**Hand-over after the visit: radio-controlled snow groomer, 1:12**

The customer builds working machines to order for private owners, about ten a year, each for one person who keeps it for years. He wants a tracked piste groomer with a snow blower in front and a tiller behind that really works in snow. Owners repair their own, so it must come apart with hand tools and take catalogue bearings, motors and screws.

- Scale: the full-size class is 4.2 m over the tracks, so 350 mm. The cab is looked at closely: glazed, furnished and lit.
- With both implements on and straight it goes into a case of 850 × 450 × 300 mm inside. Mass 4 kg.
- At least 0.35 m/s on level snow. It climbs 25° on packed snow and turns on the spot with the implements raised.
- Blower: takes 15 mm of fresh snow at 0.1 m/s and throws it 1 m, ahead or to either side. Aiming by hand is fine. It must be able to clear past the outside of either track, follow a bank tilted by 12°, and lift 50 mm clear. Allow 0.2 kg of snow on it.
- Tiller: leaves combed snow over the full width of the tracks and lifts 80 mm clear. Allow 0.1 kg of snow.
- Both implements ride over 10 mm bumps without harm.
- Owners have 11.1 V lithium packs. 20 minutes with everything running; the pack is changed in gloves, without tools.
- Wet snow and melt water, down to -10 °C.
- 2.4 GHz radio; everything stops if the signal is lost.

The maker is a small model-engineering shop with lathes, mills, a sheet-metal bench, soldering, desktop printers and a spray booth. Laser cutting, powder printing, castings, mouldings, plating, anodising, springs and rubber come from outside firms.

# The design

## What the snow asks for

I expect about 4.5 kg, 4.8 kg with snow aboard, and take a rolling resistance of 0.2.

- Climbing 25°: 47 N × (0.42 + 0.18) = 28 N, or 0.47 Nm at each sprocket of 33 mm pitch radius.
- Turning on the spot: 0.7 × 44 N × 0.299 m / 4 = 2.3 Nm. Over tracks 217 mm apart, with rolling, that is 15 N or 0.49 Nm a sprocket.
- Blower: 278 × 15 mm at 0.1 m/s is 417 cm³/s, or 42 g/s of fresh snow.
- Throwing 1 m needs at least √(9.81 × 1) = 3.1 m/s.

## Main choices

| Question | Option | Result |
|---|---|---|
| Throwing | Auger alone, driven 1:1 by a 720 rpm gearmotor | 1.8 m/s at 23.4 mm radius, 0.32 m: too short |
| | **Auger feeding two impellers** | 13 m/s at the tips |
| Clearing beside the tracks | Fixed blower about 370 wide | A third more auger and hood at the far end of the lift arm |
| | **278 wide, shifted 45 either way** | Reaches 184 from the middle; the tracks end at 175 |
| Track motors | End to end across the tub | 2 × 52 = 104 mm; the tub is 70 inside |
| | **One above the other, with toothed belts** | Fits |

## Tracks that stay on

Each track has six rubber belts with a fabric ply, 70 folded cleats at 11.5 mm pitch, set 10 mm left and right in turn, and one printed guide band. Its bars take the sprocket's teeth, and its horns flank the 10 mm wheels with 0.4 mm play. Its 0.8 mm rails bend round the wheels at 0.4 / 29.5 = 1.4% strain.

The 6 mm sprocket shaft runs in two sealed bearings in a tube that reaches out from the tub, so the sprocket's middle is only 10 mm beyond the outer bearing's. A screw draws each idler forward: 8 mm to tighten the track and 4 mm for stretch.

## A blower that lifts, tips, rolls and shifts

The push frame carries a pitching head. A 10 mm king pin in two flanged bearings lets the cross rail roll, while two acetal pads take the push of the snow. The carriage slides on two 5 mm rods, moved by an M4 screw.

The auger's spirals run toward each drum's inlet. Four quarters at 225 rpm sweep about 1,220 cm³/s, so they need 34% filling. The auger motor drives through an idler gear: meshed directly, its axis would lie 29.5 mm from the auger's, and its 22.7 mm cover would foul the spirals. The idler puts it at 40.5 mm, behind the hood.

The chutes turn 100° either way against an O-ring's friction.

## A tiller that trails

The boom swings 25° either way on an upright pin. A preloaded spring in each side ram straightens it when raised: 8.7 N × 30 mm = 0.26 Nm. For steep cross slopes an M3 thumb screw, put in from below, locks the boom to the hitch; otherwise it is parked on the boom. The head tips, and the tiller rocks 10° on a lengthwise spigot. Slots in both lifting linkages let the ground push the implements up.

## Torque, axis by axis

| Axis | Needed | Available, continuous |
|---|---|---|
| Sprocket, each | 0.49 Nm | 0.5 Nm (1.2 peak, current-limited) |
| Front lift | 1.3 kg × 9.81 × 0.1 m = 1.28 Nm | 1.5 Nm |
| Front pitch | 1.1 kg × 9.81 × 0.05 m = 0.54 Nm | 1.6 Nm, self-locking |
| Front roll, blower shifted and tilted 15° | 0.93 kg × 9.81 × 0.05 m = 0.46 Nm | 0.68 Nm; a servo saver slips at 1 |
| Side shift at 15° roll | 2.4 N and friction | 25 N |
| Impeller, each | 0.021 kg/s × 13.2 m/s × 0.0184 m = 0.005 Nm | 0.012 Nm |
| Auger | to be tested | 0.1 Nm, 4.5 N at the spirals |
| Rear lift | 0.55 kg × 9.81 × 0.14 m = 0.76 Nm | 0.8 Nm |
| Tiller rotor | to be tested | 0.035 Nm, 2.7 N at the tines |

The masses are my allowances, to be weighed.

## Materials for ten a year

No mould or die is worth making for ten sets.

| Pieces | Material | Process, and what it asks |
|---|---|---|
| Tub, deck, servo brackets, cleats | aluminium 5052 | Laser and brake; holes near bends drilled afterwards |
| Bulkheads, boom, boom head | aluminium 6061 | Laser-cut plate, then pocketed, reamed or tapped |
| Axles, bearing tubes | aluminium 6061 | Turned |
| King pin | aluminium 7075 | Turned; journal and threads masked from anodising |
| Push frame, carriage, hoods, auger, tiller rotor | brass C260, turned hubs C360 | Cut flat, sawn or wound, then soft-soldered, which keeps the temper |
| Shafts, guide rods, pivot pins | stainless 303 | Bar, faced, grooved or ground |
| Sprockets | acetal | Turned and milled |
| Gears | brass C360, aluminium 7075 | Hobbed |
| Guide bands, drums, impellers, gear cases, hitch, tiller frame, cab | PA12 | Powder printing; shared gear bores reamed in one jig |
| Belts, tyres, mat, wings | rubber CR | Cut from sheet or tube |
| Panes | polycarbonate | Laser-cut, glued into rebates |

Motors, servos, bearings, pulleys, controllers, clips, inserts and screws are bought.

## Power and leads

The pack feeds an XT30 plug, a 15 A fuse, the power board and the main switch. Small circuits have resettable fuses; a 6 V regulator feeds receiver and servos. The front leads leave through open slots in a plate, so their plugs stay on, and have slack for the push frame's lowest pose; those to the blower pass a wire hoop on the frame. The tiller's leads leave through the rear wall. Blower and tiller unplug at their hoods. The hydraulic hoses are imitation.

## Building and opening it

First the tub with axles, drives, servos and board, then the front carrier and blower, the hitch and tiller, and the wheels. The tracks are riveted on a jig and laid over the wheels with the idlers drawn back. The cab follows; pack and deck come last. The deck carries no wires and slides off after two thumb screws.

## Check against the brief

- 350 mm over the tracks: met, 2 × (108.5 + 10 + 56.5).
- Case: met, about 728 × 392 × 256 mm with the boom straight.
- Mass 4 kg: **missed**; estimated 4.5 kg. Taking out 0.5 kg would mean riveted aluminium for much of the soldered brass, to start with: may it weigh 4.5 kg?
- 0.35 m/s: met by calculation. 220 rpm × 11.1/12 × 15/24 = 127 rpm, 0.44 m/s unloaded and about 0.41 m/s on level snow.
- 25° climb: not shown. The 0.47 of 0.5 Nm rests on an estimated mass and rolling resistance, both to be measured; if they come out higher, the drive belts need a slower ratio, for which the speed leaves room. Grip to be tested.
- Turning on the spot: to be tested. It takes practically all of the continuous torque, with 1.2 Nm for short bursts.
- Taking 15 mm of snow and throwing it 1 m: to be tested. Aiming ahead or to either side: met, 100° each way.
- Clearing past the tracks: met, by 9 mm on either side.
- 12° bank: met, 15°.
- Blower 50 mm clear: met when level, about 68 mm under the drums and over 60 mm under their leads.
- Combed width: **missed** in bends; not shown with the boom straight, where the mat just reaches the tracks' outer edges. It is 350 mm wide; the tines till only about 325 mm, with a gap at the gear case, and whether the mat combs the untilled strips is to be tested. For bends the mat must reach past the tracks, and the wings move out with it. How far is to be worked out once a test has shown how well the boom trails; the case leaves 29 mm a side, the rear lift 0.04 Nm.
- Tiller 80 mm clear: height met while the springs or the thumb screw hold the boom straight, about 125 mm, or 98 mm when rocked to its stop. The torque for it isn't certain yet: 0.76 of 0.8 Nm, on masses still to be weighed. Missed if the boom swings to its stop, where one end hangs at about 50 mm. On a 12° cross slope the springs hold it, snow and all: 0.76 Nm × sin 12° = 0.16 of 0.26 Nm. At 25° it takes 0.76 Nm × sin 25° = 0.32 Nm, more than they have, so there the thumb screw locks the boom to the hitch: 0.32 Nm / 11 mm = 29 N on it. It must come out again for tilling in bends.
- 10 mm bumps: the slots allow it; to be tested.
- 20 minutes: 3.3 Ah × 0.8 / 5 A = 32 minutes; to be tested in the cold.
- Pack change in gloves: no tools needed; gloves to be tried.
- Wet snow, -10 °C: bearings sealed, tub drained, board lacquered; to be tested.
- Radio and signal loss: the receiver works at 2.4 GHz, and its failsafe stops the motors; to be tested on every machine.
- Hand tools and catalogue spares: partly met. Motors, bearings and screws are catalogue items. Glued impellers and pressed bearings would need a bench, so an M2 set screw in a brass insert holds each impeller on its motor, with a key hole in the drum's bottom, and the bearings have sliding seats with a retaining compound that a hand puller breaks. The impellers' balance is to be tested. Soldered or riveted groups do need a bench, so I keep them as whole spares; the customer has yet to say whether that will do.
- Cab glazed, furnished and lit: met, with four panes, two seats, a console and eight lamps.

Weak spots: the rear lift works near its continuous rating; if the tiller with its wider mat needs more than 0.8 Nm, a stronger hitch servo must go in. The side shift takes 26 s from end to end at 3.5 mm/s. With every front axis at its end, the chutes pass the mirrors by an estimated 1.8 mm, from which the joints' play has still to be subtracted. With everything stalled, 17.4 A flows for about a second through the 15 A fuse, which doesn't blow that soon at 116% of its rating. On a 25° cross slope a raised tiller with snow on it can overcome the centring springs, unless the boom is locked. The guide band's bending life is untested; a band must first run on a rig, in the cold too.

The model that follows still lacks the wider mat. I won't release it without that, nor before the customer has answered on the weight and the spares.

design.py (build123d, millimetres) builds the pieces and their assembly, and ends with product, the parts list, where each made piece names the folder of its shop programs. Its other words: bodies: what moves as one, the first standing still; joins: how the copies of a body hold; joints: a tree, each at 0 in the pose drawn; stops: copies that meet at the end of a range; loops: pins that close a linkage; couples: gears, screws, belts and cables; followers: pushed along until they touch; rolls: how it runs on the floor; springs: their two ends; cables: drawn only; order: each copy with the way it comes from, and how far; show: about six seconds of the product at work; along: threaded on before the wire is fixed; digs: goes into the ground; yearly: how many are made in a year; spec: the ratings, loads, sizes and flows of such a product; drives: what moves each axis; tools: tool points with their payload. Part 1 of 6:

FILE: design.py
"""Snow groomer with front blower and rear tiller: a radio-controlled working model, 1:12.

It faces -y. "Left" is the driver's left, +x.
"""

import math
from functools import cache

from build123d import *


# ---------------------------------------------------------------- sizes

# Tracks
TRACK_X = 108.5
PITCH, CLEATS, SPROCKET_TEETH = 11.5, 70, 18
BELT_W, BELT_T = 16, 1
BELT_X = (-58.5, -38.5, -17.5, 17.5, 38.5, 58.5)
BELT_R = SPROCKET_TEETH * PITCH / (2 * math.pi)
RUN = (CLEATS - SPROCKET_TEETH) * PITCH / 2
CLEAT_L, CLEAT_H, CLEAT_FOOT, CLEAT_T, STAGGER = 113, 10, 5.6, 0.6, 10
RIVET_D, RIVET_HOLE, RIVET_EDGE, BELT_RIVET_HEAD = 1.6, 1.7, 2.5, (5, 0.4)
GUIDE_L, GUIDE_W, GUIDE_T, GUIDE_BAR, HORN_H, GUIDE_PLAY, GUIDE_RAIL = 42, 5, 1.2, (3.6, 2.5), 7.5, 0.4, (2.4, 0.8)
GUIDE_RAIL_X, GUIDE_NECK, GUIDE_GAP = 5.6, 1.2, 0.5
IDLER_Y = -141
SPROCKET_Y = IDLER_Y + RUN
AXLE_Z = CLEAT_H + BELT_T / 2 + BELT_R
LANE_R = BELT_R - BELT_T / 2 - GUIDE_BAR[1]

# Wheels and sprockets
WHEEL_R, WHEEL_W, WHEEL_WEB, TYRE_T, WHEEL_BORE = 25, 10, 7, 3, 6.1
WHEEL_Y = (-75, -23, 29, 81)
WHEEL_Z = AXLE_Z - LANE_R + WHEEL_R
IDLER_R, GLUE_GAP = 29.9, 0.02
SPROCKET_W, SPROCKET_TIP, SPROCKET_HUB, SPROCKET_BOSS = WHEEL_W, 32.9, (16, 7), (8, 2.5)
SPROCKET_SEAT, SPROCKET_MOUTH, SPROCKET_HOLE, CROSS_PIN_X = 5.6, 7.2, 13, 117
TENSION, TAKE_UP, BLOCK_T, BLOCK_PLAY, ADJUSTER_Z = 8, 4, 8, 0.15, 50  # the idler goes back by TENSION, and forward by TAKE_UP as the belts stretch
BLOCK_L, BLOCK_TOE = 20, 10

# Tub
TUB_X, TUB_T, TUB_BOTTOM, TUB_TOP, TUB_FRONT, TUB_REAR = 37, 2, 20, 93, -172, 184
INSIDE_X, FLOOR_Z = TUB_X - TUB_T, TUB_BOTTOM + TUB_T
BULKHEAD_T, BULKHEAD_SCREW_Z = 6, (30, 62)
BULKHEAD_Y = (TUB_FRONT + BULKHEAD_T / 2, TUB_REAR - BULKHEAD_T / 2)
POCKET_DEPTH, POCKET_R, FRONT_POCKETS, REAR_POCKETS = 4.5, 4.5, [((-24, 24), (26, 70))], [((-24, 24), (26, 42)), ((6, 24), (46, 74))]  # x and z, from and to
BAR, BAR_Y, HOLD_DOWN_X = 8, -34, 18
DRAIN_D, DRAINS, CRANK_HOLE = 5, [(x, y) for x in (-25, 25) for y in (-160, -106, -26, 70, 128, 172)], 6.5
AXLE_L = TRACK_X - WHEEL_W / 2 - 0.2 - TUB_X
AXLE_GROOVE, AXLE_D, AXLE_FLANGE, IDLER_AXLE_D, IDLER_FLANGE = AXLE_L + WHEEL_WEB + 0.4, 8, 14, 10, 28
STUD_D, ROAD_STUD, IDLER_STUD, STUD_RELIEF, JOURNAL_D, CLIP_GROOVE = 5, 9, 8, (3.8, 1.5), 6, (4, 0.75)
TOMMY_D, TOMMY_Z = 2.5, AXLE_L - 6

# Track drives
TUBE_L, TUBE_D, TUBE_FLANGE, TUBE_WAY, TUBE_BOLT_HOLE, TUBE_BOLT_R, TUBE_BOLTS = 64, 17, (39.5, 2.5), 11, 3.2, 16.5, (90, 210, 330)
BEARING_686, BEARING_684, BEARING_MR84, SEAT_FIT, PIN_HOLE = (6, 13, 5), (4, 9, 4), (4, 8, 3), 0.01, 1.98  # sliding seats, on the radius
SHAFT_PLAY, CLINCH_HOLE = 0.03, 4.2  # shafts slide through their bearings
SHAFT_D, SHAFT_FROM, SHAFT_TO, SHAFT_FLAT = BEARING_686[0] - SHAFT_PLAY, 22, 121, 0.5
MOTOR_D, MOTOR_L, MOTOR_FACE_X, MOTOR_HOLES = 25, 52, 19.5, 17
DRIVE_CENTRES, MOTOR_ANGLES = 59.1, {1: 180, -1: 151}
PULLEYS = {"motor": (15, 13.6), "shaft": (24, 22.2)}  # HTD 3M: teeth, outside diameter
PULLEY_X, PULLEY_SCREW_X, DRIVE_BELT = (22.2, 26, 34), 24.3, (6, 1.3)
CRADLE_Y, CRADLE_TOP, CRADLE_SCREWS = (83, 121.5), 88, [(x, y) for x in (-9, 9) for y in (89, 115.5)]

# Servos: case (length, width, below and above its ears), output from the case's end, screw pattern, ear thickness
STANDARD_SERVO = dict(l=40, w=20, below=27, above=10, out=10, span=48, pair=10, ear=2.5, hole=3.4, spline=6, arm=(12, 16))
MINI_SERVO = dict(l=23, w=12, below=16, above=7.5, out=6, span=28, pair=0, ear=1.5, hole=2.2, spline=4, arm=(10, 13))
LIFT_SERVO, HITCH_SERVO, SERVO_EAR_X = (-140, 68), (139.5, 68), 6
CRANK_PIN_D, LIFT_ARM, LIFT_ARM_ANGLE, HITCH_ARM_ANGLE = 5, 20, 107, 320
BRACKET_T, BRACKET_FOOT, BRACKET_SCREWS = 2, 16, (-6, 26)

# Electrics
PACK, PACK_Y, STRAP = (35, 106, 29), 26, (20, 1)
TRAY_WALL, TRAY_FLOOR, TRAY_H, TRAY_SCREWS = 1.5, 4, 12, [(x, y) for x in (-23.5, 23.5) for y in (-30, 30)]
BOARD_T, BOARD, BOARD_Y, BOARD_HOLES, SPACER_H = 1.6, (54, 62), -66, [(x, y) for x in (-22, 22) for y in (-26, 26)], 6
PLUGS = {"battery": (-10, 25.5, 5), "switch": (10, 25.5, 5), "track": (18, 5, 5), "regulator": (18, -7, 5), "auger": (-19, -16, 2.5), "impellers": (-19.5, -8, 5), "shift": (-19, 0, 2.5), "tiller": (-19, 8, 2.5),
         "lamps": (0, -25, 2.5)}  # the board's sockets: x, y, pitch
SWITCH_Z, SWITCH_HOLE, SWITCH_PANEL = 107, (19.2, 12.9), 2
LOOM_HOLE, LOOM_Y = (26, 9), -50.5  # passes the lamps' eight-way plug and the switch's XT30

# Hose plate under the bumper
PLATE_X, PLATE_Z, PLATE_T = 25.5, (67, 89), 1.5
PLATE_SCREWS = [(x, 85) for x in (-22, 22)]
LEAD_Z, NIPPLE_SHANK = 78, (1.9, 1.4)
LEAD_SLOTS = [(-17, 2.4), (-13, 2.4), (-8, 2.4), (-2, 2.4), (2, 2.4), (11, 4), (16.5, 4)]  # x, width; the last two take flat servo leads
NIPPLES, REAR_NIPPLES, REAR_LEAD_Z, REAR_LEAD_D = [(x, 71) for x in range(-21, 22, 6)], [(10, 80), (-10, 80)], 82, 8

# Front carrier
LIFT_PIVOT, PITCH_PIVOT, LIFT_LUG, FRAME_TUBE = (-180, 34), (-244.5, 64), (-222, 58), (-226, 43)
FRAME_X, FRAME_T, CROSS_TUBE = 34.7, 3, (8, 0.5)
FRAME_WINDOW = [(-191, 35), (-215, 39), (-215, 57), (-191, 42)]
PIVOT_D, PIVOT_HOLE, PIVOT_GROOVE, PIVOT_END = 4, 4.1, (3.2, 0.65), 1.6
PITCH_X, PITCH_ROOT, PITCH_LUG, PITCH_LUG_T, HEAD_SHOULDER = -13, (-191, 49), (-244.5, 102), 6, 90.5
ACTUATOR = dict(l=37, w=18, t=15, start=5, axis=6, tube=(9, 15), rod=5, rod_l=42)
HEAD_T, HEAD_X, ROLL_Z, ROLL_SERVO_Z, ROLL_ARM = 8, 31.4, 80, 63, 7
EYE_T, EYE_R, EYE_L, EYE_BORE, ROD_D, ROD_SEAT, LIFT_FLOAT = 4, 3.5, 10, 4, 2.5, 4.5, 6
BARREL, LONG_BARREL = (5.5, 1.4), 40
LINK_X = FRAME_X - FRAME_T - 0.15 - EYE_T / 2
BUSH_L, BUSH_FLANGE, BUSH_BORE = EYE_T + 0.3, (6, 0.7), 2.3
PITCH_BUSH_D, PITCH_BUSH_L, PITCH_BUSH_FLANGE, PITCH_BUSH_BORE = 5, FRAME_X - HEAD_X + 0.2, (8, 1), 3.2
BEARING_F6700, BEARING_FLANGE, KING_PILOT, KING_PILOT_HOLE = (10, 15, 4), (16.5, 0.8), (5.95, 1.8), 6
KING_FLANGE, KING_SHOULDER, KING_STUD, KING_RELIEF, KING_SCREWS = (22, 3.4), 11.6, (6, 10), (4.4, 1.5), [(x, y) for x in (-6.5, 6.5) for y in (-5, 5)]
PUSH_PAD_D, PUSH_PAD_STEM, PUSH_PAD_HOLE, PUSH_PAD_PLAY, PUSH_PADS = 6, (3.05, 4), 3, 0.1, [(x, 69) for x in (-22, 22)]
HOOP, HOOP_AT, HOOP_WIRE, HOOP_BEND, STALK_W, FRAME_BACK = (98, 21), (-235, 112), 2.5, 9, (5.5, 3), 66
RAIL_X, RAIL_T, RAIL_Y, RAIL_Z, RAIL_DEPTH = 67, 2, -253, (58, 93), 13.8
GUIDE_ROD_D, GUIDE_ROD_Y, GUIDE_ROD_Z, SCREW_Z, SHIFT_MOTOR_X, SHIFT_BRACKET_T = 5, -262, (63, 84), 73.5, -35.5, 1.2
SHIFT, LEAD, ROD_THREAD, CRANK_THREAD = -3, 0.7, 7, 6
SCREW_L, THRUST_T, THRUST_W, THRUST_WAY, COLLAR = 108, 4.5, 10, 6.8, (5.6, 1.9)
LIFT_RANGE, PITCH_RANGE, ROLL_RANGE = [-20, 25], [-15, 10], 15  # in all of these together the chutes clear the mirrors, however they are turned

# Blower and its carriage: y and z from the auger's axis
AUGER_Y, AUGER_Z = -316, 52
BEAM, BEAM_X, BEAM_Y, BEAM_Z = (8, 0.5), 62, 44.5, (10, 37)
RIB_X, RIB_T, LUG_X, LUG_T, CHEEK_T = 18, 4, 41.5, 4, 1
LOW_PIN, LINK_FRONT, LINK_REAR = (35, 10), (7, 50), (43, 45)
FORK_PIN_D, FORK_PIN_HEAD, FORK_GROOVE = 2, (3.5, 1), (1.5, 0.45)
HOOD_X, HOOD_T, SIDE_T, SIDE_R = 138, 0.5, 1, 25
HOOD_LINE = [(-7.5, 30), (-2.5, 46), (5, 46), (26.5, 18), (26.5, -16), (17.5, -24.5)]
HOOD_BACK = HOOD_LINE[3][0]
TOP_BAR, TOP_BAR_X, TOP_BAR_Y = (6, 0.5), 140, -1
STRIP_T = 0.6
HOOD_COVER, HOOD_COVER_FROM = (22, 30, 1.5), 3.5
CORE, CORE_FROM, CORE_TO, HUB_COLLAR, HUB_SPIGOT, HUB_SCREW = (14, 0.5), 7.4, 130, 5.5, 3, 2.5
SPIRAL_R, SPIRAL_LEAD, SPIRAL_WIRE, SPIRAL_TURN, SPIRAL_OVER, SPIRAL_PHASE = 22.4, 52, 2, 400, 8, 70
ARM_AT, ARM_W, PADDLE_AT, PADDLE_W, ARM_T, TANG, TANG_HOLE = (23, 49), (6, 3), 3, (8, 15), 1, (1.6, 2), 2  # along a core from its middle; widths at root and tip
CONE_D, CONE_L, SEAT_SPIGOT, SEAT_WAY = 26, 8, 12, 7.5
DRUM_X, DRUM_Z, DRUM_R, DRUM_DEPTH, DRUM_WALL = 69.5, -4.5, 20.5, 13.5, 1.5
INLET_D, INLET_SILL, DRUM_SCREWS = 32, -13, [(-16, 17), (24, -6), (24, 7)]
IMPELLER_PLAY, IMPELLER_T, IMPELLER_BLADES = 0.6, 1.2, 5
IMPELLER_HUB, IMPELLER_SCREW_Z, INSERT = 5.5, 7.3, (3.2, 3)
TURRET_D, TURRET_X, TURRET_Y, TURRET_Z = 27, 76, 35, (14, 20, 36)  # it blends from the drum's outlet to the round, and ends

# Chutes: y and z from the middle of a turret's top
NECK_D, NECK_BORE, NECK_L, NECK_PLAY, NECK_GROOVE, NECK_RING, NECK_RING_Z = 23, 18, 11.5, 0.3, 1.3, (20, 1.5), -8.5
CHUTE_W, CHUTE_T, CHUTE_SWING, FOOT_ROUND, FOOT_H, STOP_SCREW_Z, STOP_SCREW_Y = 22, 0.5, 100, 6.5, 16, -3.5, -15.5
CHUTE_SIDE = [(11.5, FOOT_ROUND), (8.5, 80.5), (-5, 85), (-8, 68), (-17, 26), (-12.5, FOOT_ROUND)]
CAP_SIDE = [(10, 81), (-9, 92), (-13.5, 86), (-9, 71), (3, 65), (7.5, 70), (7.5, 77)]
FLAP_SIDE = [(-9.7, 95), (-25, 82.2), (-23, 70), (-15, 68), (-5.5, 83), (-5.5, 89)]
LIP_SIDE = [(-21, 84), (-35, 68.5), (-25, 59), (-19, 60), (-15.5, 69), (-16.5, 79)]
CHUTE_SCREWS, CAP_RIVETS, LIP_RIVETS = [(-8, 11.5), (8, 11.5)], [(3.5, 69.5), (-1, 80)], [(-20.5, 79), (-19, 71.5)]
FLAP_HINGE, FLAP_PLAY, FLAP_RANGE, FLAP_ROD, FLAP_ROD_D, FLAP_ROD_L = (-9.5, 87), 0.1, 55, (-23, 63), 3, 27  # the lip throws from 48 degrees down to 7 up
FLAP_RAM_FOOT, FLAP_RAM_BARREL, FLAP_RAM_HEEL, FLAP_RAM_ROD, FLAP_RAM_PIN = (-17, 9.5), (4, 0.4, 45), 2.5, 1.5, (1.5, 8)
RAM_COLLAR_L, RAM_RING, RAM_RING_GROOVE = 2.5, (1.5, 1), 1.2

# Rotor gears and their cases
MODULE, GEAR_W, PINION_TEETH, AUGER_TEETH, TILLER_TEETH = 0.5, 3, 30, 88, 30  # an idler gear of the pinion's size lies between them
IDLER_PIN, IDLER_GEAR_BORE = (3, 12), 3.05
AUGER_CENTRES, AUGER_MOTOR_ANGLE, TILLER_MOTOR_ANGLE, CASE_MOTOR_X, CASE_BLISTER_X, CASE_WALL = 40.5, -13, 22, -5, 7, 1.5
CASE_EAR_X, CASE_EAR_Z, CASE_ROUND = (14, 24), 12, 1.2  # a driver passes over the auger's core
TILLER_CASE_X, TILLER_EAR_X, TILLER_CASE_TOP = -1, 13.5, ((-2, 28), 8)
N20, N20_HOLES, CASE_PLAY, COVER_WALL, COVER_PLAY, COVER_HOLE = (12, 10, 24), 9, 0.1, 1.2, 0.3, 4
ROTOR_MOTOR = dict(d=20, l=41, gearbox=16, flats=15.4, bush=7, holes=15, tabs=6)
IMPELLER_MOTOR_L, TILLER_MOTOR_L, LEAD_BOSS = 22, 26, 3
ROTOR_SHAFT_D, ROTOR_FLAT, FLAT_L = 4, 0.4, 6

# Rear carrier; the boom's y counts from its swing pin
HITCH_PIVOT, HITCH_LEVER, HITCH_LEVER_ANGLE, HITCH_LEVER_T, SWING_Y = (194, 46), 24, 60, 8, 210
HITCH_RANGE, SWING, SWING_RANGE, DROOP, ROCK_RANGE, FLOAT = [-10, 68], -21, 25, 55, 10, 11
BOOM_Z, BOOM_T, BOOM_X, BOOM_BEAM, BOOM_L, BOOM_HEAD_X, BOOM_EYE, BOOM_FLANK = 34, 8, 24, 8, 106, 28, 6, 30
LOCK_Y, LOCK_PARK, LOCK_L = 11, (20, 85), 8  # the thumb screw's hole for locking the boom, and its place when it isn't needed
STOP_PIN, STOP_PIN_X, STOP_PIN_HOLE = (3, 20), 11, 2.98
SPIGOT_D, SPIGOT_FLANGE, SPIGOT_SCREW_X, SPIGOT_CLIP = 8, (18, 4.4), 6.3, (6, 0.75)
RAM_ROOT_X, RAM_ROOT_Y, RAM_HEAD = 30, -4, (33, 85)
RAM_BARREL, RAM_ROD, PISTON_D, PISTON_L = (7, 0.5, 55), 37, 5.9, 3
PLUNGER_HEAD, PLUNGER_D, PLUNGER_STROKE, GLAND_L = (5.8, 2), 4, 13.5, 2.5
RAM_SPRING = dict(wire=0.7, outer=5.6, active_coils=38, free_length=66)  # 0.47 N/mm, 8.7 N against the gland

# Tiller: y and z from its rotor's axis
TILLER_Y, TILLER_Z, TILLER_X, TILL_DEPTH = 135, 13, 176, 3  # the tines cut TILL_DEPTH below skids, gear case and mat
SKID = TILLER_Z - TILL_DEPTH
TILLER_HOOD_LINE = [(-13.7, 7), (-7, 15), (7, 15), (13.7, 7)]
TILLER_GAP, APRON_X, APRON_H, APRON_CHAMFER = 6.3, (68, 174), 15, 5
TILLER_CORE, TILLER_CORE_FROM, CUP_D, CUP_L = (10, 0.5), 6.2, 14, 6
DISCS, DISC_PITCH, DISC_T, DISC_R, DISC_TWIST = 22, 7, 0.8, TILLER_Z, 30
POST_X, POST_TOP, POST_W, POST_CHEEK, POST_RAM = 57, (-10, 49), 11, 2.5, 5
PAD_X, PAD_W, PAD_H, FRAME_BEAM_X, ROCK_STOP_X = (39, 60), 8, 8, 66, 26
ROCK_SPRING = dict(wire=0.5, outer=4, active_coils=12, free_length=17)  # 1.1 N/mm
ROCK_SPRING_X, ROCK_SPRING_L, ROCK_SEAT = 21, 12.5, (4.6, 1)
MAT_T, MAT_END, MAT_RIVET_X = 1.5, 36, (-160, -110, -70, -20, 20, 70, 110, 160)
WING_L, WING_ANGLE, WING_T, WING_KNEE, WING_H, WING_TIP, WING_RIVETS = 25, 45, 1.5, 15, 14, (-10, -3), [(9.5, 4), (9.5, -4)]

# Deck
DECK_X, DECK_Y, DECK_T, KERB_H, TAILBOARD_H = 78, (-22.7, 212), 1, 6, 18
DECK_LIP, DRIP_LEDGE = 4.5, (3, 1.4)
TREAD_X, TREAD_Y, TREAD_H, TREAD_T, TREAD_FOOT = (38, 70), (-16, 208), 10, 0.5, 5
DECK_WINDOW, DECK_WINDOWS, DECK_WINDOW_PITCH = (24, 62), 3, 72  # under the tread plates
RAILING_X, RAILING_Y, RAILING_D, RAILING_BEND = 73, (0, 200), 3, 9
MUD_FLAP_X, MUD_FLAP_Z, MUD_FLAP_RIVETS = (58, 128), (63, 93), [(62, 100), (70, 100)]

# Cab
SILL_Z, ROOF_Z, CAB_REAR, SILL_X, ROOF_X = 115, 243, -23, 80, 68.5
NOSE, BROW, ROOF_FRONT = (-177, SILL_Z), (-117, 233), (-102, ROOF_Z)
CAB_WALL, PANE_T, GASKET_T, GASKET_W, LEDGE = 1.8, 0.8, 0.5, 2.5, 1.8
BUMPER_Y, CAB_FLOOR_T = -178, 2
WINDSCREEN = [(-74, 10), (74, 10), (65.3, 128.5), (-65.3, 128.5)]  # up its slope from the sill
SIDE_WINDOW = [(-159, 20), (-122, 20), (-92, 36), (-36, 36), (-36, 114), (-111.5, 114)]
REAR_WINDOW = [(-56, 48), (56, 48), (52, 110), (-52, 110)]
DOOR = [(-170, 5), (-31, 5), (-31, 119), (-113, 119)]
HATCH, HATCH_Y, BEACON_X, BEACON_Y, BEACON_D, BEACON_H = (36, 23, 1.5), -65, 50.5, -40, 8.5, 11
BEACON_BASE, BEACON_BORE = (10, 1.5), 3.2
ROOF_LAMP, ROOF_LAMP_X, ROOF_LAMP_UP, LENS_T = (11.5, 8.5), (-38.5, -24, 24, 38.5), 10.5, 2
HEADLAMP, HEADLAMP_X, INDICATOR, INDICATOR_X, LAMP_Z = (12, 11), 61.5, (5.5, 14), 74, 104
GRILLE_X, GRILLE_SLATS, GRILLE_PITCH = 52, 5, 3.5
MIRROR, MIRROR_X, MIRROR_Y, MIRROR_Z, MIRROR_WIRE = (11, 4, 36), 83.5, -161, 187, 1.5
MIRROR_ROOT_Z, GRAB_RAIL_Z, WIRE_BEND = (221, 177), (170, 130), 2
SEAT_X, SEAT_W, SEAT_BOX, SEAT_BOX_Y = 44, 40, (42, 62, 31), -84
CONSOLE_X, CONSOLE_Y, CONSOLE_Z = 15, (-130, -58), 149
KNOBS, KNOB_SHANK = [(x, y) for y in (-111, -123) for x in (-10, -3, 6.5)], (2, 2.5)
CAB_SCREW_Y, CAB_SCREW_Z = (-150, -45), 118.5

# ---------------------------------------------------------------- drawing aids

X, Y, Z = Vector(1, 0, 0), Vector(0, 1, 0), Vector(0, 0, 1)
SIDES = (1, -1)
CUT = Mode.SUBTRACT
BELOW, ABOVE = (Align.CENTER, Align.CENTER, Align.MAX), (Align.CENTER, Align.CENTER, Align.MIN)
THREAD_PITCH = {1.6: 0.35, 2: 0.4, 2.5: 0.45, 3: 0.5, 4: 0.7, 5: 0.8, 6: 1}


def polar(r, angle, about=(0, 0)):
    return about[0] + r * math.cos(math.radians(angle)), about[1] + r * math.sin(math.radians(angle))


def heading(a, b):
    return math.degrees(math.atan2(b[1] - a[1], b[0] - a[0]))


def facing(point, way, across=None):
    """A place at point whose z looks along way."""
    return Location(Plane(Vector(point), x_dir=across, z_dir=way))


def polygon(points):
    """A face through the points, looking up whichever way they run."""
    area = sum(a[0] * b[1] - a[1] * b[0] for a, b in zip(points, [*points[1:], points[0]]))
    return Face(Wire.make_polygon(points if area > 0 else points[::-1]))


def hull(*circles):
    """What a band encloses that runs counter-clockwise round the circles (centre, radius)."""
    runs = []
    for (a, ra), (b, rb) in zip(circles, circles[1:] + circles[:1]):
        side = heading(a, b) - math.degrees(math.acos((ra - rb) / math.dist(a, b)))
        runs.append((polar(ra, side, a), polar(rb, side, b), side))
    edges = []
    for (centre, r), before, after in zip(circles, runs[-1:] + runs[:-1], runs):
        if r:
            edges.append(Edge.make_three_point_arc(before[1], polar(r, before[2] + (after[2] - before[2]) % 360 / 2, centre), after[0]))
        edges.append(Edge.make_line(after[0], after[1]))
    return Face(Wire(edges))


def strip(line, t, r):
    """The section of bent sheet: one face runs along the line, the metal lies to its right; r is the inner radius."""
    ways = [heading(a, b) for a, b in zip(line, line[1:])]
    sides = []
    for depth in (0, t):
        start, edges = polar(depth, ways[0] - 90, line[0]), []
        for corner, before, after in zip(line[1:], ways, ways[1:]):
            turn = (after - before + 180) % 360 - 180
            hand, radius = (1, r) if turn > 0 else (-1, r + t)
            centre = polar(radius, before + 90 * hand, polar(-radius * math.tan(math.radians(abs(turn) / 2)), before, corner))
            arc = [polar(radius + hand * depth, before - 90 * hand + turn * k / 2, centre) for k in range(3)]
            edges += [Edge.make_line(start, arc[0]), Edge.make_three_point_arc(*arc)]
            start = arc[2]
        sides.append([*edges, Edge.make_line(start, polar(depth, ways[-1] - 90, line[-1]))])
    ends = [Edge.make_line(p, polar(t, way - 90, p)) for p, way in ((line[0], ways[0]), (line[-1], ways[-1]))]
    face = Face(Wire([*sides[0], *ends, *sides[1]]))
    return face if face.normal_at().Z > 0 else -face


def pad(face, plane, start, end, mode=Mode.ADD):
    """Extrudes a sketch from start to end along the plane's normal."""
    extrude(plane.offset(start) * face, amount=end - start, dir=plane.z_dir, mode=mode)


def block(xs, ys, zs, mode=Mode.ADD):
    with Locations(tuple(sum(v) / 2 for v in (xs, ys, zs))):
        Box(*(abs(b - a) for a, b in (xs, ys, zs)), mode=mode)


def frustum(*levels, mode=Mode.ADD):
    """Lofts rectangles that lie about y = 0, each given as (z, x from, x to, width)."""
    loft([Pos((a + b) / 2, 0, z) * Face.make_rect(abs(b - a), width) for z, a, b, width in levels], ruled=True, mode=mode)


def boss(d, height, *places):
    with Locations(*places):
        Cylinder(d / 2, height, align=ABOVE)


def drill(d, depth, *places):
    with Locations(*places):
        Cylinder(d / 2, depth, align=BELOW, mode=CUT)


def tap(d, depth, *places):
    """A blind thread; its core hole goes three pitches deeper."""
    drill(d, depth, *places)
    drill(d - THREAD_PITCH[d], depth + 3 * THREAD_PITCH[d], *places)


def lathe(*profile):
    """Revolves (radius, z) points about z."""
    revolve(Plane.XZ * polygon(profile), Axis.Z)


def wire(points, d, r):
    """Sweeps round wire along the points, with bends of radius r."""
    with BuildLine() as path:
        FilletPolyline(*points, radius=r)
    sweep(Plane(points[0], z_dir=Vector(points[1]) - Vector(points[0])) * Face(Wire.make_circle(d / 2)), path.wire())


def circle(r, centre=(0, 0)):
    return Face(Wire.make_circle(r, Plane((*centre, 0))))


def rounded(xs, ys, r):
    """A rectangle with round corners."""
    face = polygon([(xs[0], ys[0]), (xs[1], ys[0]), (xs[1], ys[1]), (xs[0], ys[1])])
    return face.fillet_2d(r, face.vertices())


def both(points):
    """The points of one side, then their mirror images."""
    return [*points, *((-x, y) for x, y in points[::-1] if x)]


def inset(points, by):
    """The polygon moved inward."""
    return offset_face(polygon(points), -by)


def offset_face(face, by):
    return Face(face.outer_wire().offset_2d(by, kind=Kind.INTERSECTION))


def gear_outline(teeth):
    """Involute teeth, 20 degrees, with 0.05 of backlash; one points along x."""
    r = MODULE * teeth / 2
    involute = lambda radius: (lambda a: math.degrees(math.tan(a) - a))(math.acos(min(r * math.cos(math.radians(20)) / radius, 1)))
    half = lambda radius: math.degrees((math.pi * MODULE / 2 - 0.05) / (2 * r)) + involute(r) - involute(radius)
    radii, edges = (r - 1.25 * MODULE, r, r + MODULE), []
    for k in range(teeth):
        up, down, following = ([polar(v, 360 * n / teeth + side * half(v)) for v in radii] for n, side in ((k, -1), (k, 1), (k + 1, -1)))
        edges += [Edge.make_three_point_arc(*up), Edge.make_line(up[2], down[2]), Edge.make_three_point_arc(*down[::-1]), Edge.make_line(down[0], following[0])]
    return Face(Wire(edges))


# Places that follow from the sizes
SADDLE_X = BELT_X[3] - BELT_W / 2 - 0.5
ADJUSTER_X = INSIDE_X - BLOCK_PLAY - BLOCK_T / 2
IDLER_NECK = -TUB_T - BLOCK_PLAY
PIVOT_SPAN, SWING_SPAN, SPIGOT_GROOVE = 2 * TUB_X + 0.6, BOOM_T + 9.2, HEAD_T + 0.3
PACK_Z = FLOOR_Z + TRAY_FLOOR
HEEL = CLEAT_FOOT - RIVET_EDGE
RAILING_TOP = TUB_TOP + TAILBOARD_H - RAILING_D / 2
RAILING_POINTS = [(0, RAILING_Y[0], TUB_TOP - 1), (0, RAILING_Y[0], RAILING_TOP), (0, RAILING_Y[1], RAILING_TOP), (0, RAILING_Y[1], TUB_TOP - 1)]
MOTOR_AT = {side: polar(DRIVE_CENTRES, angle, (SPROCKET_Y, AXLE_Z)) for side, angle in MOTOR_ANGLES.items()}
LIFT_CRANK = polar(LIFT_ARM, LIFT_ARM_ANGLE, LIFT_SERVO)
LIFT_ROD = round(math.dist(LIFT_CRANK, LIFT_LUG) - 2 * (EYE_L - ROD_SEAT) - LIFT_FLOAT)
HITCH_CRANK = polar(LIFT_ARM, HITCH_ARM_ANGLE, HITCH_SERVO)
HITCH_LUG = polar(HITCH_LEVER, HITCH_LEVER_ANGLE, HITCH_PIVOT)
SHIFT_RANGE = RAIL_X - RAIL_T - RIB_X - RIB_T / 2
STALK_Y = HOOP_AT[0] + HOOP[1] / 2
PITCH_LUG_X = PITCH_X + BUSH_L / 2
FORK = LUG_T / 2 + CHEEK_T
HITCH_ARM_X = tuple(v - SERVO_EAR_X for v in STANDARD_SERVO["arm"])
IDLER_SPAN, WHEEL_SPAN = MODULE * PINION_TEETH, MODULE * (AUGER_TEETH + PINION_TEETH) / 2
AUGER_MOTOR = polar(AUGER_CENTRES, AUGER_MOTOR_ANGLE)
AUGER_IDLER = polar(WHEEL_SPAN, AUGER_MOTOR_ANGLE + math.degrees(math.acos((WHEEL_SPAN ** 2 + AUGER_CENTRES ** 2 - IDLER_SPAN ** 2) / (2 * WHEEL_SPAN * AUGER_CENTRES))))
TILLER_IDLER = polar(MODULE * (TILLER_TEETH + PINION_TEETH) / 2, TILLER_MOTOR_ANGLE)
TILLER_MOTOR = polar(IDLER_SPAN, TILLER_MOTOR_ANGLE, TILLER_IDLER)
COVER_R = (ROTOR_MOTOR["d"] + COVER_PLAY) / 2 + COVER_WALL
HEAD_Y = (PITCH_PIVOT[0] - HEAD_T / 2, PITCH_PIVOT[0] + HEAD_T / 2)
KING_JOURNAL = (HEAD_Y[0] - BEARING_FLANGE[1] - RAIL_Y, HEAD_Y[1] + BEARING_FLANGE[1] - RAIL_Y)  # from the rail's back
HINGE_Y, FORK_GAP = BOOM_L - HEAD_T / 2, FRAME_X - FRAME_T - HEAD_X
BOOM_BAR_Y = (RAM_HEAD[1] - 4, HINGE_Y - (HEAD_T + BOOM_T * math.sin(math.radians(DROOP))) / 2 / math.cos(math.radians(DROOP)))
STOP_PIN_Z = (BOOM_T + STOP_PIN[0]) / 2
PLUG_FROM = EYE_L + 0.1  # along a ram, from its root
GLAND_FROM, RAM_L = PLUG_FROM + RAM_BARREL[2] - GLAND_L, math.hypot(RAM_HEAD[0] - RAM_ROOT_X, RAM_HEAD[1] - RAM_ROOT_Y)
PLUNGER_L = RAM_L - EYE_L - GLAND_FROM + PLUNGER_HEAD[1]
TILLER_BEAM_Y = (BOOM_L + 0.1 + SPIGOT_FLANGE[1] - TILLER_Y, -15.5)
SPIRAL_START = PADDLE_AT - SPIRAL_LEAD * SPIRAL_OVER / 360
CAP_W, FLAP_W = CHUTE_W + 2 * CHUTE_T, CHUTE_W + 4 * CHUTE_T + 2 * FLAP_PLAY
FLAP_RAM_L = math.dist(FLAP_RAM_FOOT, FLAP_ROD)
FLAP_STROKE = math.dist(FLAP_RAM_FOOT, polar(math.dist(FLAP_HINGE, FLAP_ROD), heading(FLAP_HINGE, FLAP_ROD) - FLAP_RANGE, FLAP_HINGE)) - FLAP_RAM_L
FLAP_GLAND = FLAP_RAM_BARREL[2] - FLAP_RAM_HEEL - RAM_COLLAR_L  # along a flap's ram, from its pin
FLAP_PISTON = FLAP_GLAND - FLAP_STROKE - 2 * RAM_COLLAR_L - RAM_RING_GROOVE
ROCK_Z = BOOM_Z - TILLER_Z
POST_RAM_FOOT = (sum(TILLER_BEAM_Y) / 2, ROCK_Z)
TILLER_CORE_TO = TILLER_X - CUP_L
GEARS = {  # teeth, bore, hub, the hub's ends, the set screw's place
    "pinion": (PINION_TEETH, 4, 9, (-GEAR_W / 2, 5.2), 3.4),
    "auger": (AUGER_TEETH, ROTOR_SHAFT_D, 10, (0.4 - CORE_FROM, CORE_FROM - 0.4), 4.6),
    "tiller": (TILLER_TEETH, ROTOR_SHAFT_D, 10, (CASE_MOTOR_X, CASE_BLISTER_X), 4.6)}
HOOD_TOP, HOOD_SLOPE = TILLER_HOOD_LINE[1][1], heading(*TILLER_HOOD_LINE[2:])
MAT_RIVET = polar(6, HOOD_SLOPE, TILLER_HOOD_LINE[2])
DECK_Z = TUB_TOP + DECK_T
CAB_FLOOR_Z = TUB_TOP + CAB_FLOOR_T
CAB_LEAN = math.degrees(math.atan2(SILL_X - ROOF_X, ROOF_Z - SILL_Z))
SCREEN_PLANE = Plane((0, *NOSE), X, (0, *polar(1, heading(NOSE, BROW) + 90)))
BROW_PLANE = Plane((0, *BROW), X, (0, *polar(1, heading(BROW, ROOF_FRONT) + 90)))
SIDE_PLANE = Plane((SILL_X, 0, SILL_Z), Y, Vector(1, 0, math.tan(math.radians(CAB_LEAN))))
REAR_PLANE = Plane((0, CAB_REAR, SILL_Z), -X, Y)


def cab_side(z):
    return SILL_X - (z - SILL_Z) * math.tan(math.radians(CAB_LEAN))


def pillar(z):
    """A point on the cab's side, just behind the windscreen."""
    return Vector(cab_side(z), NOSE[0] + (z - SILL_Z) * (BROW[0] - NOSE[0]) / (BROW[1] - SILL_Z) + 3.5, z)


def station(k):
    """The k-th cleat's seat on the outside of the belts, from the idler's axis; z looks outward."""
    s, half = (k + 0.5) * PITCH, math.pi * BELT_R
    if s < RUN:
        y, angle = RUN - s, 0
    elif s < RUN + half:
        y, angle = 0, math.degrees((s - RUN) / BELT_R)
    elif s < 2 * RUN + half:
        y, angle = s - RUN - half, 180
    else:
        y, angle = RUN, 180 + math.degrees((s - 2 * RUN - half) / BELT_R)
    return Location((0, y, 0), (angle, 0, 0)) * Pos(0, 0, BELT_R + BELT_T / 2)


def crossed(hand):
    """The belts that a cleat set toward +x (1) or -x (-1) is riveted to."""
    return [x for x in BELT_X if abs(x - hand * STAGGER) < CLEAT_L / 2]


# ---------------------------------------------------------------- bought parts, to catalogue sizes


@cache
def screw(kind, d, length):
    """ISO 4762 cap, ISO 7380 button, ISO 7045 pan or tapping screw; the head stands on z = 0."""
    across, high, top = {"cap": (1.9 * d - 0.2 * (d > 2), d, 0.92), "button": (1.9 * d, 0.55 * d, 0.45), "pan": (2 * d, 0.8 * d, 0.6), "tapping": (1.92 * d, 0.82 * d, 0.66)}[kind]
    tip = (0.2, 0.8 * d) if kind == "tapping" else (0.38 * d, 0.12 * d)
    with BuildPart() as part:
        lathe((0, -length), (tip[0], -length), (d / 2, tip[1] - length), (d / 2, 0), (across / 2, 0), (across / 2, high * top * 0.8), (across * top / 2, high), (0, high))
        with BuildSketch(Plane.XY.offset(high)):
            if kind in ("cap", "button"):
                RegularPolygon(0.33 * d, 6, major_radius=False)
            else:
                Rectangle(d, d / 4)
                Rectangle(d / 4, d)
        extrude(amount=-high / 2, mode=CUT)
    return part.part


@cache
def set_screw(d, length):
    with BuildPart() as part:
        lathe((0, 0), (d / 2, 0), (d / 2, 0.12 * d - length), (0.38 * d, -length), (0, -length))
        with BuildSketch():
            RegularPolygon(d / 4, 6, major_radius=False)
        extrude(amount=-d / 2, mode=CUT)
    return part.part


@cache
def nut(d, flats, high):
    with BuildPart() as part:
        with BuildSketch():
            RegularPolygon(flats / 2, 6, major_radius=False)
            Circle(d / 2, mode=CUT)
        extrude(amount=high)
    return part.part


@cache
def lock_nut(d, flats, metal, high):
    """ISO 10511: a nylon ring stands on the hexagon."""
    with BuildPart() as part:
        add(nut(d, flats, metal))
        lathe((d / 2, metal), (0.47 * flats, metal), (0.4 * flats, high), (d / 2, high))
    return part.part


@cache
def clinch_nut():
    with BuildPart() as part:
        lathe((1.5, -0.9), (2.1, -0.9), (2.1, 0), (3.15, 0), (3.15, 1.5), (1.5, 1.5))
    return part.part


def thumb_screw(d, length):
    """DIN 653; the head stands on z = 0."""
    with BuildPart() as part:
        lathe((0, -length), (0.38 * d, -length), (d / 2, 0.12 * d - length), (d / 2, 0), (2 * d - 0.3, 0), (2 * d, 0.3), (2 * d, 2.2), (2 * d - 0.3, 2.5), (0, 2.5))
    return part.part


def blanking_plug(d, wall):
    with BuildPart() as part:
        lathe((0, -wall), (d / 2 - GLUE_GAP, -wall), (d / 2 - GLUE_GAP, 0), (d / 2 + 0.7, 0), (d / 2 + 0.7, 0.6), (0, 0.6))
    return part.part


@cache
def rivet(grip):
    with BuildPart() as part:
        lathe((0, 0.96), (0.8, 0.7), (1.4, 0), (RIVET_D / 2, 0), (RIVET_D / 2, -grip), (1.4, -grip), (0.8, -grip - 0.7), (0, -grip - 0.96))
    return part.part


@cache
def belt_rivet(grip):
    """Its wide, flat head lies on the belt, and its tail is upset on the cleat, z = 0."""
    across, high = BELT_RIVET_HEAD
    with BuildPart() as part:
        lathe((0, 0.96), (0.8, 0.7), (1.4, 0), (RIVET_D / 2, 0), (RIVET_D / 2, -grip), (across / 2, -grip), (across / 2, -grip - high), (0, -grip - high))
    return part.part


@cache
def e_clip(groove, outside, thick):
    """DIN 6799; it opens toward +x."""
    with BuildPart() as part:
        with BuildSketch():
            Circle(outside / 2)
            Circle(groove / 2, mode=CUT)
            Polygon((0, 0), (outside, -outside * 0.8), (outside, outside * 0.8), align=None, mode=CUT)
        extrude(amount=thick)
    return part.part


@cache
def tube(d, wall, length):
    """Round tube or, with no wall, rod; from z = 0."""
    with BuildPart() as part:
        Cylinder(d / 2, length, align=ABOVE)
        if wall:
            Cylinder(d / 2 - wall, length, align=ABOVE, mode=CUT)
    return part.part


@cache
def bearing_ring(size, outer, flange=None):
    """Stainless, with rubber seals and cold grease; named by its size alone"""
    bore, outside, width = size
    a, b = bore / 2 + 0.16 * (outside - bore), outside / 2 - 0.16 * (outside - bore)
    with BuildPart() as part:
        if outer:
            lathe((outside / 2, 0), (outside / 2, width), (b, width), (b, width - 0.3), (a + 0.05, width - 0.3), (a + 0.05, 0.3), (b, 0.3), (b, 0))
        else:
            lathe((bore / 2, 0), (a, 0), (a, width), (bore / 2, width))
        if flange:
            lathe((outside / 2, 0), (flange[0] / 2, 0), (flange[0] / 2, flange[1]), (outside / 2, flange[1]))
    return part.part


def grommet(d, wall):
    """Its flange lies on z = 0."""
    r = d / 2 - GLUE_GAP
    with BuildPart() as part:
        lathe((r - 0.5, -wall), (r, -wall), (r, 0), (r + 0.8, 0), (r + 0.8, 0.8), (r - 0.5, 0.8))
    return part.part


@cache
def o_ring(bore, cord):
    with BuildPart() as part:
        Torus((bore + cord) / 2, cord / 2)
    return part.part


@cache
def led():
    with BuildPart() as part:
        lathe((0, 0), (1.9, 0), (1.9, 1), (1.5, 1), (1.5, 3.7), (1, 4.8), (0, 5.15))
        for x in (-1.25, 1.25):
            block((x - 0.25, x + 0.25), (-0.25, 0.25), (-4, 0))
    return part.part


def track_motor():
    """25 mm gearmotor: two M3 holes 17 apart, a 7 mm bush; the face is z = 0."""
    with BuildPart() as part:
        lathe((0, -MOTOR_L), (12.2, -MOTOR_L), (12.2, -21), (MOTOR_D / 2, -21), (MOTOR_D / 2, 0), (3.5, 0), (3.5, 2.5), (2.03, 2.5), (2.03, -8), (0, -8))
        drill(3, 5.5, *[(s * MOTOR_HOLES / 2, 0, 0) for s in SIDES])
        for s in SIDES:
            block((s * 8 - 1, s * 8 + 1), (-0.25, 0.25), (-MOTOR_L - 1.5, -MOTOR_L))
    return part.part


def track_motor_shaft():
    with BuildPart() as part:
        lathe((0, -7.9), (2, -7.9), (2, 12), (0, 12))
        block((-2, 2), (1.5, 2), (2.7, 12), CUT)
    return part.part


def pulley(kind, bore):
    """Flanged HTD 3M pulley with a set screw in its hub; z is the distance from the machine's middle."""
    r, hub = PULLEYS[kind][1] / 2, bore / 2 + 3.5
    a, b, c = PULLEY_X
    with BuildPart() as part:
        lathe((bore / 2, a), (hub, a), (hub, b), (r + 1.6, b), (r + 1.6, b + 0.7), (r, b + 0.7), (r, c - 0.7), (r + 1.6, c - 0.7), (r + 1.6, c), (bore / 2, c))
        drill(3, hub, facing((0, hub, PULLEY_SCREW_X), Y))
    return part.part


def drive_belt():
    """Round the sprocket shaft's pulley at the origin and the motor's on +x."""
    ring = lambda by: hull(((0, 0), PULLEYS["shaft"][1] / 2 + by), ((DRIVE_CENTRES, 0), PULLEYS["motor"][1] / 2 + by))
    with BuildPart() as part:
        pad(ring(DRIVE_BELT[1]), Plane.XY, -DRIVE_BELT[0] / 2, DRIVE_BELT[0] / 2)
        pad(ring(0), Plane.XY, -DRIVE_BELT[0], DRIVE_BELT[0], CUT)
    return part.part


@cache
def n20():
    """N20 gearmotor: two M1.6 holes 9 apart, a 4 mm bush; the face is z = 0."""
    wide, thick, long = N20
    with BuildPart() as part:
        Box(wide, thick, 9, align=BELOW)
        with BuildSketch(Plane.XY.offset(-9)):
            Circle(wide / 2)
            Rectangle(wide, thick, mode=Mode.INTERSECT)
        extrude(amount=9 - long)
        boss(4, 0.7, (0, 0, 0))
        drill(3.06, 6.7, (0, 0, 0.7))
        drill(1.6, 2.4, *[(s * N20_HOLES / 2, 0, 0) for s in SIDES])
        for s in SIDES:
            block((s * 4 - 0.15, s * 4 + 0.15), (-0.75, 0.75), (-long - 1.2, -long))
    return part.part


def lead_screw():
    """The M4 screw that is sold as an N20's shaft."""
    with BuildPart() as part:
        lathe((0, -5.9), (1.5, -5.9), (1.5, 2), (2, 2), (2, SCREW_L), (0, SCREW_L))
    return part.part


@cache
def rotor_motor():
    """20 mm gearmotor with a closed gearbox: two M2.5 holes 15 apart, a 7 mm bush; the face is z = 0."""
    size = ROTOR_MOTOR
    with BuildPart() as part:
        Cylinder(size["d"] / 2, size["gearbox"], align=BELOW)
        with BuildSketch(Plane.XY.offset(-size["gearbox"])):
            Circle(size["d"] / 2 - 0.1)
            Rectangle(size["d"], size["flats"], mode=Mode.INTERSECT)
        extrude(amount=size["gearbox"] - size["l"])
        boss(size["bush"] - 0.02, CASE_WALL, (0, 0, 0))
        drill(4.06, 6 + CASE_WALL, (0, 0, CASE_WALL))
        drill(2.5, 4.5, *[(s * size["holes"] / 2, 0, 0) for s in SIDES])
        for s in SIDES:
            block((s * size["tabs"] - 0.15, s * size["tabs"] + 0.15), (-1, 1), (-size["l"] - 1.2, -size["l"]))
    return part.part


@cache
def brushless_motor(length):
    """20 mm, sealed, with the gearmotor's face, z = 0; its two leads leave by a boss on -y."""
    size = ROTOR_MOTOR
    with BuildPart() as part:
        Cylinder(size["d"] / 2, length, align=BELOW)
        chamfer(part.edges().sort_by(Axis.Z)[0], 1)
        block((-3, 3), (-size["d"] / 2 - 0.5, 0), (LEAD_BOSS - 1.5 - length, LEAD_BOSS + 1.5 - length))
        boss(size["bush"] - 0.02, CASE_WALL, (0, 0, 0))
        drill(4.06, 6 + CASE_WALL, (0, 0, CASE_WALL))
        drill(2.5, 4.5, *[(s * size["holes"] / 2, 0, 0) for s in SIDES])
    return part.part


@cache
def rotor_motor_shaft():
    with BuildPart() as part:
        lathe((0, -5.9), (2, -5.9), (2, 10), (0, 10))
        block((-2, 2), (1.5, 2), (2.5, 10), CUT)
    return part.part


def actuator_case():
    """A linear servo along +x from its rear eye; its motor lies beside the screw, toward -z."""
    size = ACTUATOR
    front = size["start"] + size["l"]
    with BuildPart() as part:
        block((size["start"], front), (-size["t"] / 2, size["t"] / 2), (size["axis"] - size["w"], size["axis"]))
        fillet(part.edges().filter_by(Axis.X), 3)
        boss(*size["tube"], facing((front, 0, 0), X))
        pad(hull(((0, 0), EYE_R), ((size["start"], 0), EYE_R)), Plane.XY, -EYE_T / 2, EYE_T / 2)
        drill(EYE_BORE, EYE_T, (0, 0, EYE_T / 2))
        drill(size["rod"] + 0.06, front + size["tube"][1] - 2 * size["start"], facing((front + size["tube"][1], 0, 0), X))
    return part.part


def actuator_rod():
    """Along +x from its eye."""
    with BuildPart() as part:
        pad(hull(((0, 0), EYE_R), ((8, 0), 2)), Plane.XY, -EYE_T / 2, EYE_T / 2)
        boss(ACTUATOR["rod"], ACTUATOR["rod_l"] - 7, facing((7, 0, 0), X))
        drill(EYE_BORE, EYE_T, (0, 0, EYE_T / 2))
    return part.part


def battery_strap():
    """Hook-and-loop, round the pack and the tray's floor."""
    wide, thick = STRAP
    with BuildPart() as part:
        block((-PACK[0] / 2 - thick, PACK[0] / 2 + thick), (-wide / 2, wide / 2), (FLOOR_Z + 0.5, PACK_Z + PACK[2] + thick))
        fillet(part.edges().filter_by(Axis.Y), thick)
        block((-PACK[0] / 2, PACK[0] / 2), (-wide, wide), (FLOOR_Z + 0.5 + thick, PACK_Z + PACK[2]), CUT)
    return part.part


def servo_holes(size):
    middle = size["l"] / 2 - size["out"]
    return sorted({(middle + a * size["span"] / 2, b * size["pair"] / 2) for a in SIDES for b in SIDES})


def servo_case(size):
    """The output's axis is z, the ears lie on z = 0, the case runs toward +x."""
    ends, over = (-size["out"], size["l"] - size["out"]), size["span"] / 2 - size["l"] / 2 + size["hole"] / 2 + 1.2
    with BuildPart() as part:
        block(ends, (-size["w"] / 2, size["w"] / 2), (-size["below"], size["above"]))
        fillet(part.edges().filter_by(Axis.Z), 1)
        block((ends[0] - over, ends[1] + over), (1 - size["w"] / 2, size["w"] / 2 - 1), (0, size["ear"]))
        drill(size["hole"], size["ear"], *[(*p, size["ear"]) for p in servo_holes(size)])
        drill(size["spline"] + 0.06, 6, (0, 0, size["above"]))
    return part.part


def servo_arm(size, reach, hole, pin=0):
    """The splined output with the arm that is sold with it, along +x; the one with a pin is a servo saver, whose spring lies in its drum."""
    low, high = size["arm"]
    with BuildPart() as part:
        boss(size["spline"], low - size["above"] + 5.9, (0, 0, size["above"] - 5.9))
        pad(hull(((0, 0), size["spline"] / 2 + 1.5), ((reach, 0), hole / 2 + 1.7)), Plane.XY, low, high)
        if pin:
            boss(hole, pin, (reach, 0, high))
            boss(size["w"] - 1, high - size["above"] - 0.4, (0, 0, size["above"] + 0.4))
        else:
            drill(hole, high - low, (reach, 0, high))
    return part.part


@cache
def module_case(length, width, height):
    """A potted electronic unit, a mated plug or a battery pack, lying on z = 0."""
    with BuildPart() as part:
        Box(length, width, height, align=ABOVE)
        fillet(part.edges().filter_by(Axis.Z), 1.5)
    return part.part


def rocker_switch():
    with BuildPart() as part:
        Box(21, 15, 2, align=ABOVE)
        Box(19, 12.7, 11, align=BELOW)
        pad(polygon([(-8.3, 2), (8.3, 2), (8.3, 5), (0, 3), (-8.3, 3)]), Plane.XZ, -5, 5)
        for s in SIDES:
            block((s * 3.1, s * 3.9), (-2.4, 2.4), (-17, -11))
    return part.part


# ---------------------------------------------------------------- tracks


def track_belt(every):
    """The rubber has a fabric ply, which keeps the pitch and holds the rivets"""
    with BuildPart() as part:
        with BuildSketch(Plane.YZ):
            with Locations((RUN / 2, 0)):
                SlotCenterToCenter(RUN, 2 * BELT_R + BELT_T)
                SlotCenterToCenter(RUN, 2 * BELT_R - BELT_T, mode=CUT)
        extrude(amount=BELT_W / 2, both=True)
        drill(RIVET_HOLE, 2 * BELT_T, *[station(k) * Pos(0, 0, BELT_T / 2) for k in every])
    return part.part


def make_track_belt():
    return track_belt(range(CLEATS))


def make_edge_belt_a():
    return track_belt(range(0, CLEATS, 2))


def make_edge_belt_b():
    return track_belt(range(1, CLEATS, 2))

def track_cleat(hand):
    """Folded strip; the rivets' line is the x axis."""
    with BuildPart() as part:
        pad(strip([(HEEL, CLEAT_H), (HEEL, 0), (-RIVET_EDGE, 0)], CLEAT_T, CLEAT_T), Plane.YZ, -CLEAT_L / 2, CLEAT_L / 2)
        drill(RIVET_HOLE, CLEAT_T, *[(x - hand * STAGGER, 0, CLEAT_T) for x in crossed(hand)])
    return part.part


def make_track_cleat_a():
    return track_cleat(1)


def make_track_cleat_b():
    return track_cleat(-1)


def wheel_guide():
    """Backs the two middle belts, on z = 0. Its bar takes the wheels and the sprocket's teeth, and bears on the cleat between the belts; its horns flank the wheels."""
    (bar, deep), lane = GUIDE_BAR, WHEEL_W / 2 + GUIDE_PLAY
    flange = GUIDE_W - (GUIDE_W - bar) * GUIDE_T / deep
    inner, outer = GUIDE_RAIL_X - GUIDE_GAP, GUIDE_RAIL_X + GUIDE_RAIL[0] + GUIDE_GAP
    with BuildPart() as part:
        frustum((0, -GUIDE_L / 2, GUIDE_L / 2, GUIDE_W), (-GUIDE_T, -GUIDE_L / 2, GUIDE_L / 2, flange))
        block((-inner, inner), (-GUIDE_W / 2, GUIDE_W / 2), (0, BELT_T))
        frustum((-GUIDE_T, -SADDLE_X, SADDLE_X, flange), (-deep, 0.6 - SADDLE_X, SADDLE_X - 0.6, bar))
        for s in SIDES:
            frustum((-deep, s * lane, s * (SADDLE_X - 0.6), bar), (-HORN_H, s * (lane + 0.7), s * (lane + 2), bar - 1.2))
            block((s * inner, s * outer), (-GUIDE_W / 2, GUIDE_W / 2), (-GUIDE_GAP, 0), CUT)
        block((-SADDLE_X, SADDLE_X), (-GUIDE_NECK / 2, GUIDE_NECK / 2), (-GUIDE_GAP, BELT_T))  # only this neck holds the rails, so they bend over nearly the whole pitch
        drill(RIVET_HOLE, GUIDE_T, *[(x, 0, 0) for x in BELT_X[2:4]])
    return part.part


def make_guide_band():
    """A track's wheel guides, joined to an endless chain by two thin rails that bend between them. The rails lie in the belts' plane and keep the pitch."""
    wide, thick = GUIDE_RAIL
    guide = wheel_guide()
    with BuildPart() as part:
        with BuildSketch(*[Plane.YZ.offset(x) for x in (GUIDE_RAIL_X, -GUIDE_RAIL_X - wide)]):
            with Locations((RUN / 2, 0)):
                SlotCenterToCenter(RUN, 2 * BELT_R + thick)
                SlotCenterToCenter(RUN, 2 * BELT_R - thick, mode=CUT)
        extrude(amount=wide)
        with Locations(*[station(k) * Pos(0, 0, -BELT_T) for k in range(CLEATS)]):
            add(guide)
    return part.part


def wheel_hole(r):
    return round((r - TYRE_T) * 0.33)


def wheel(r):
    rim = r - TYRE_T - GLUE_GAP
    with BuildPart() as part:
        lathe((WHEEL_BORE / 2, 0), (rim, 0), (rim, WHEEL_W), (rim - 2, WHEEL_W), (rim - 2, WHEEL_WEB), (WHEEL_BORE / 2, WHEEL_WEB))
        with PolarLocations(round(rim * 0.6), 8):
            Hole(wheel_hole(r) / 2)
    return part.part


def make_road_wheel():
    return wheel(WHEEL_R)


def make_idler_wheel():
    return wheel(IDLER_R)


def make_road_tyre():
    return tube(2 * WHEEL_R, TYRE_T, WHEEL_W)


def make_idler_tyre():
    return tube(2 * IDLER_R, TYRE_T, WHEEL_W)


def stud(shoulder, length):
    """M5, from its tip to the relief under the shoulder."""
    r, (root, wide), tip = STUD_D / 2, STUD_RELIEF, shoulder - length
    return [(0, tip), (root / 2, tip), (r, tip + 0.6), (r, shoulder - wide), (root / 2, shoulder - wide), (root / 2, shoulder)]


def axle_end(r):
    """From the axle's body outward: shoulder, journal, clip groove."""
    groove, j = AXLE_GROOVE, JOURNAL_D / 2
    far = groove + CLIP_GROOVE[1]
    return [(r, AXLE_L), (j, AXLE_L), (j, groove), (CLIP_GROOVE[0] / 2, groove), (CLIP_GROOVE[0] / 2, far), (j, far), (j, far + 1.2), (j - 0.5, far + 1.7), (0, far + 1.7)]


ROAD_AXLE = [*stud(0, ROAD_STUD), (AXLE_FLANGE / 2, 0), (AXLE_FLANGE / 2, 4), (AXLE_D / 2, 10), *axle_end(AXLE_D / 2)]
IDLER_AXLE = [*stud(IDLER_NECK, IDLER_STUD), (3.5, IDLER_NECK), (3.5, 0), (IDLER_FLANGE / 2, 0), (IDLER_FLANGE / 2, 2), (IDLER_AXLE_D / 2 + 2, 4), (IDLER_AXLE_D / 2, 10), *axle_end(IDLER_AXLE_D / 2)]


def axle(profile, d):
    """A tommy bar in its cross hole holds it while its stud is tightened."""
    with BuildPart() as part:
        lathe(*profile)
        drill(TOMMY_D, d, facing((0, d / 2, TOMMY_Z), Y))
    return part.part


def make_road_axle():
    """An M5 stud goes through the tub's wall, whose outside is z = 0."""
    return axle(ROAD_AXLE, AXLE_D)


def make_idler_axle():
    """Its 7 mm neck slides in the wall's slot, and its stud screws into the tensioner block."""
    return axle(IDLER_AXLE, IDLER_AXLE_D)


def make_tensioner_block():
    """Lies along y about the idler's axle. Its toe and the axle's wide flange take the track's pull far apart on the greased wall, so that it doesn't cock."""
    half = BLOCK_L / 2
    with BuildPart() as part:
        pad(polygon([(-half - BLOCK_TOE, -6), (half, -6), (half, 11), (-half, 11), (-half, 2), (-half - BLOCK_TOE, 2)]), Plane.YZ, -BLOCK_T / 2, BLOCK_T / 2)
        drill(5, BLOCK_T, facing((BLOCK_T / 2, 0, 0), X))
        drill(3, BLOCK_L, facing((0, -half, ADJUSTER_Z - AXLE_Z), -Y))
    return part.part


def sprocket_outline():
    """Each seat takes the bar of a wheel guide, and the flanks push on it."""
    seat, mouth, points = SPROCKET_SEAT / 2, SPROCKET_MOUTH / 2, []
    for k in range(SPROCKET_TEETH):
        turn = Rot(0, 0, 360 * (k + 0.5) / SPROCKET_TEETH)
        points += [(turn * Pos(x, y)).position for x, y in ((mouth, SPROCKET_TIP), (seat, LANE_R), (-seat, LANE_R), (-mouth, SPROCKET_TIP))]
    face = polygon([(p.X, p.Y) for p in points])
    return face.fillet_2d(1.3, [v for v in face.vertices() if math.hypot(v.X, v.Y) < LANE_R + 1])


def make_sprocket():
    with BuildPart() as part:
        pad(sprocket_outline(), Plane.XY, -SPROCKET_W / 2, SPROCKET_W / 2)
        boss(*SPROCKET_HUB, (0, 0, SPROCKET_W / 2))
        boss(*SPROCKET_BOSS, facing((0, 0, -SPROCKET_W / 2), -Z))
        Hole(BEARING_686[0] / 2)
        with PolarLocations(19, 6):
            Hole(SPROCKET_HOLE / 2)
        drill(2, SPROCKET_HUB[0], facing((0, SPROCKET_HUB[0] / 2, CROSS_PIN_X - TRACK_X), Y))
    return part.part


def make_sprocket_shaft():
    """z is the distance from the machine's middle."""
    r = SHAFT_D / 2
    with BuildPart() as part:
        lathe((0, SHAFT_FROM), (r - 0.4, SHAFT_FROM), (r, SHAFT_FROM + 0.4), (r, SHAFT_TO - 0.4), (r - 0.4, SHAFT_TO), (0, SHAFT_TO))
        block((-r, r), (r - SHAFT_FLAT, r), (SHAFT_FROM, SHAFT_FROM + FLAT_L), CUT)
        drill(PIN_HOLE, 2 * r, facing((0, r, CROSS_PIN_X), Y))
    return part.part
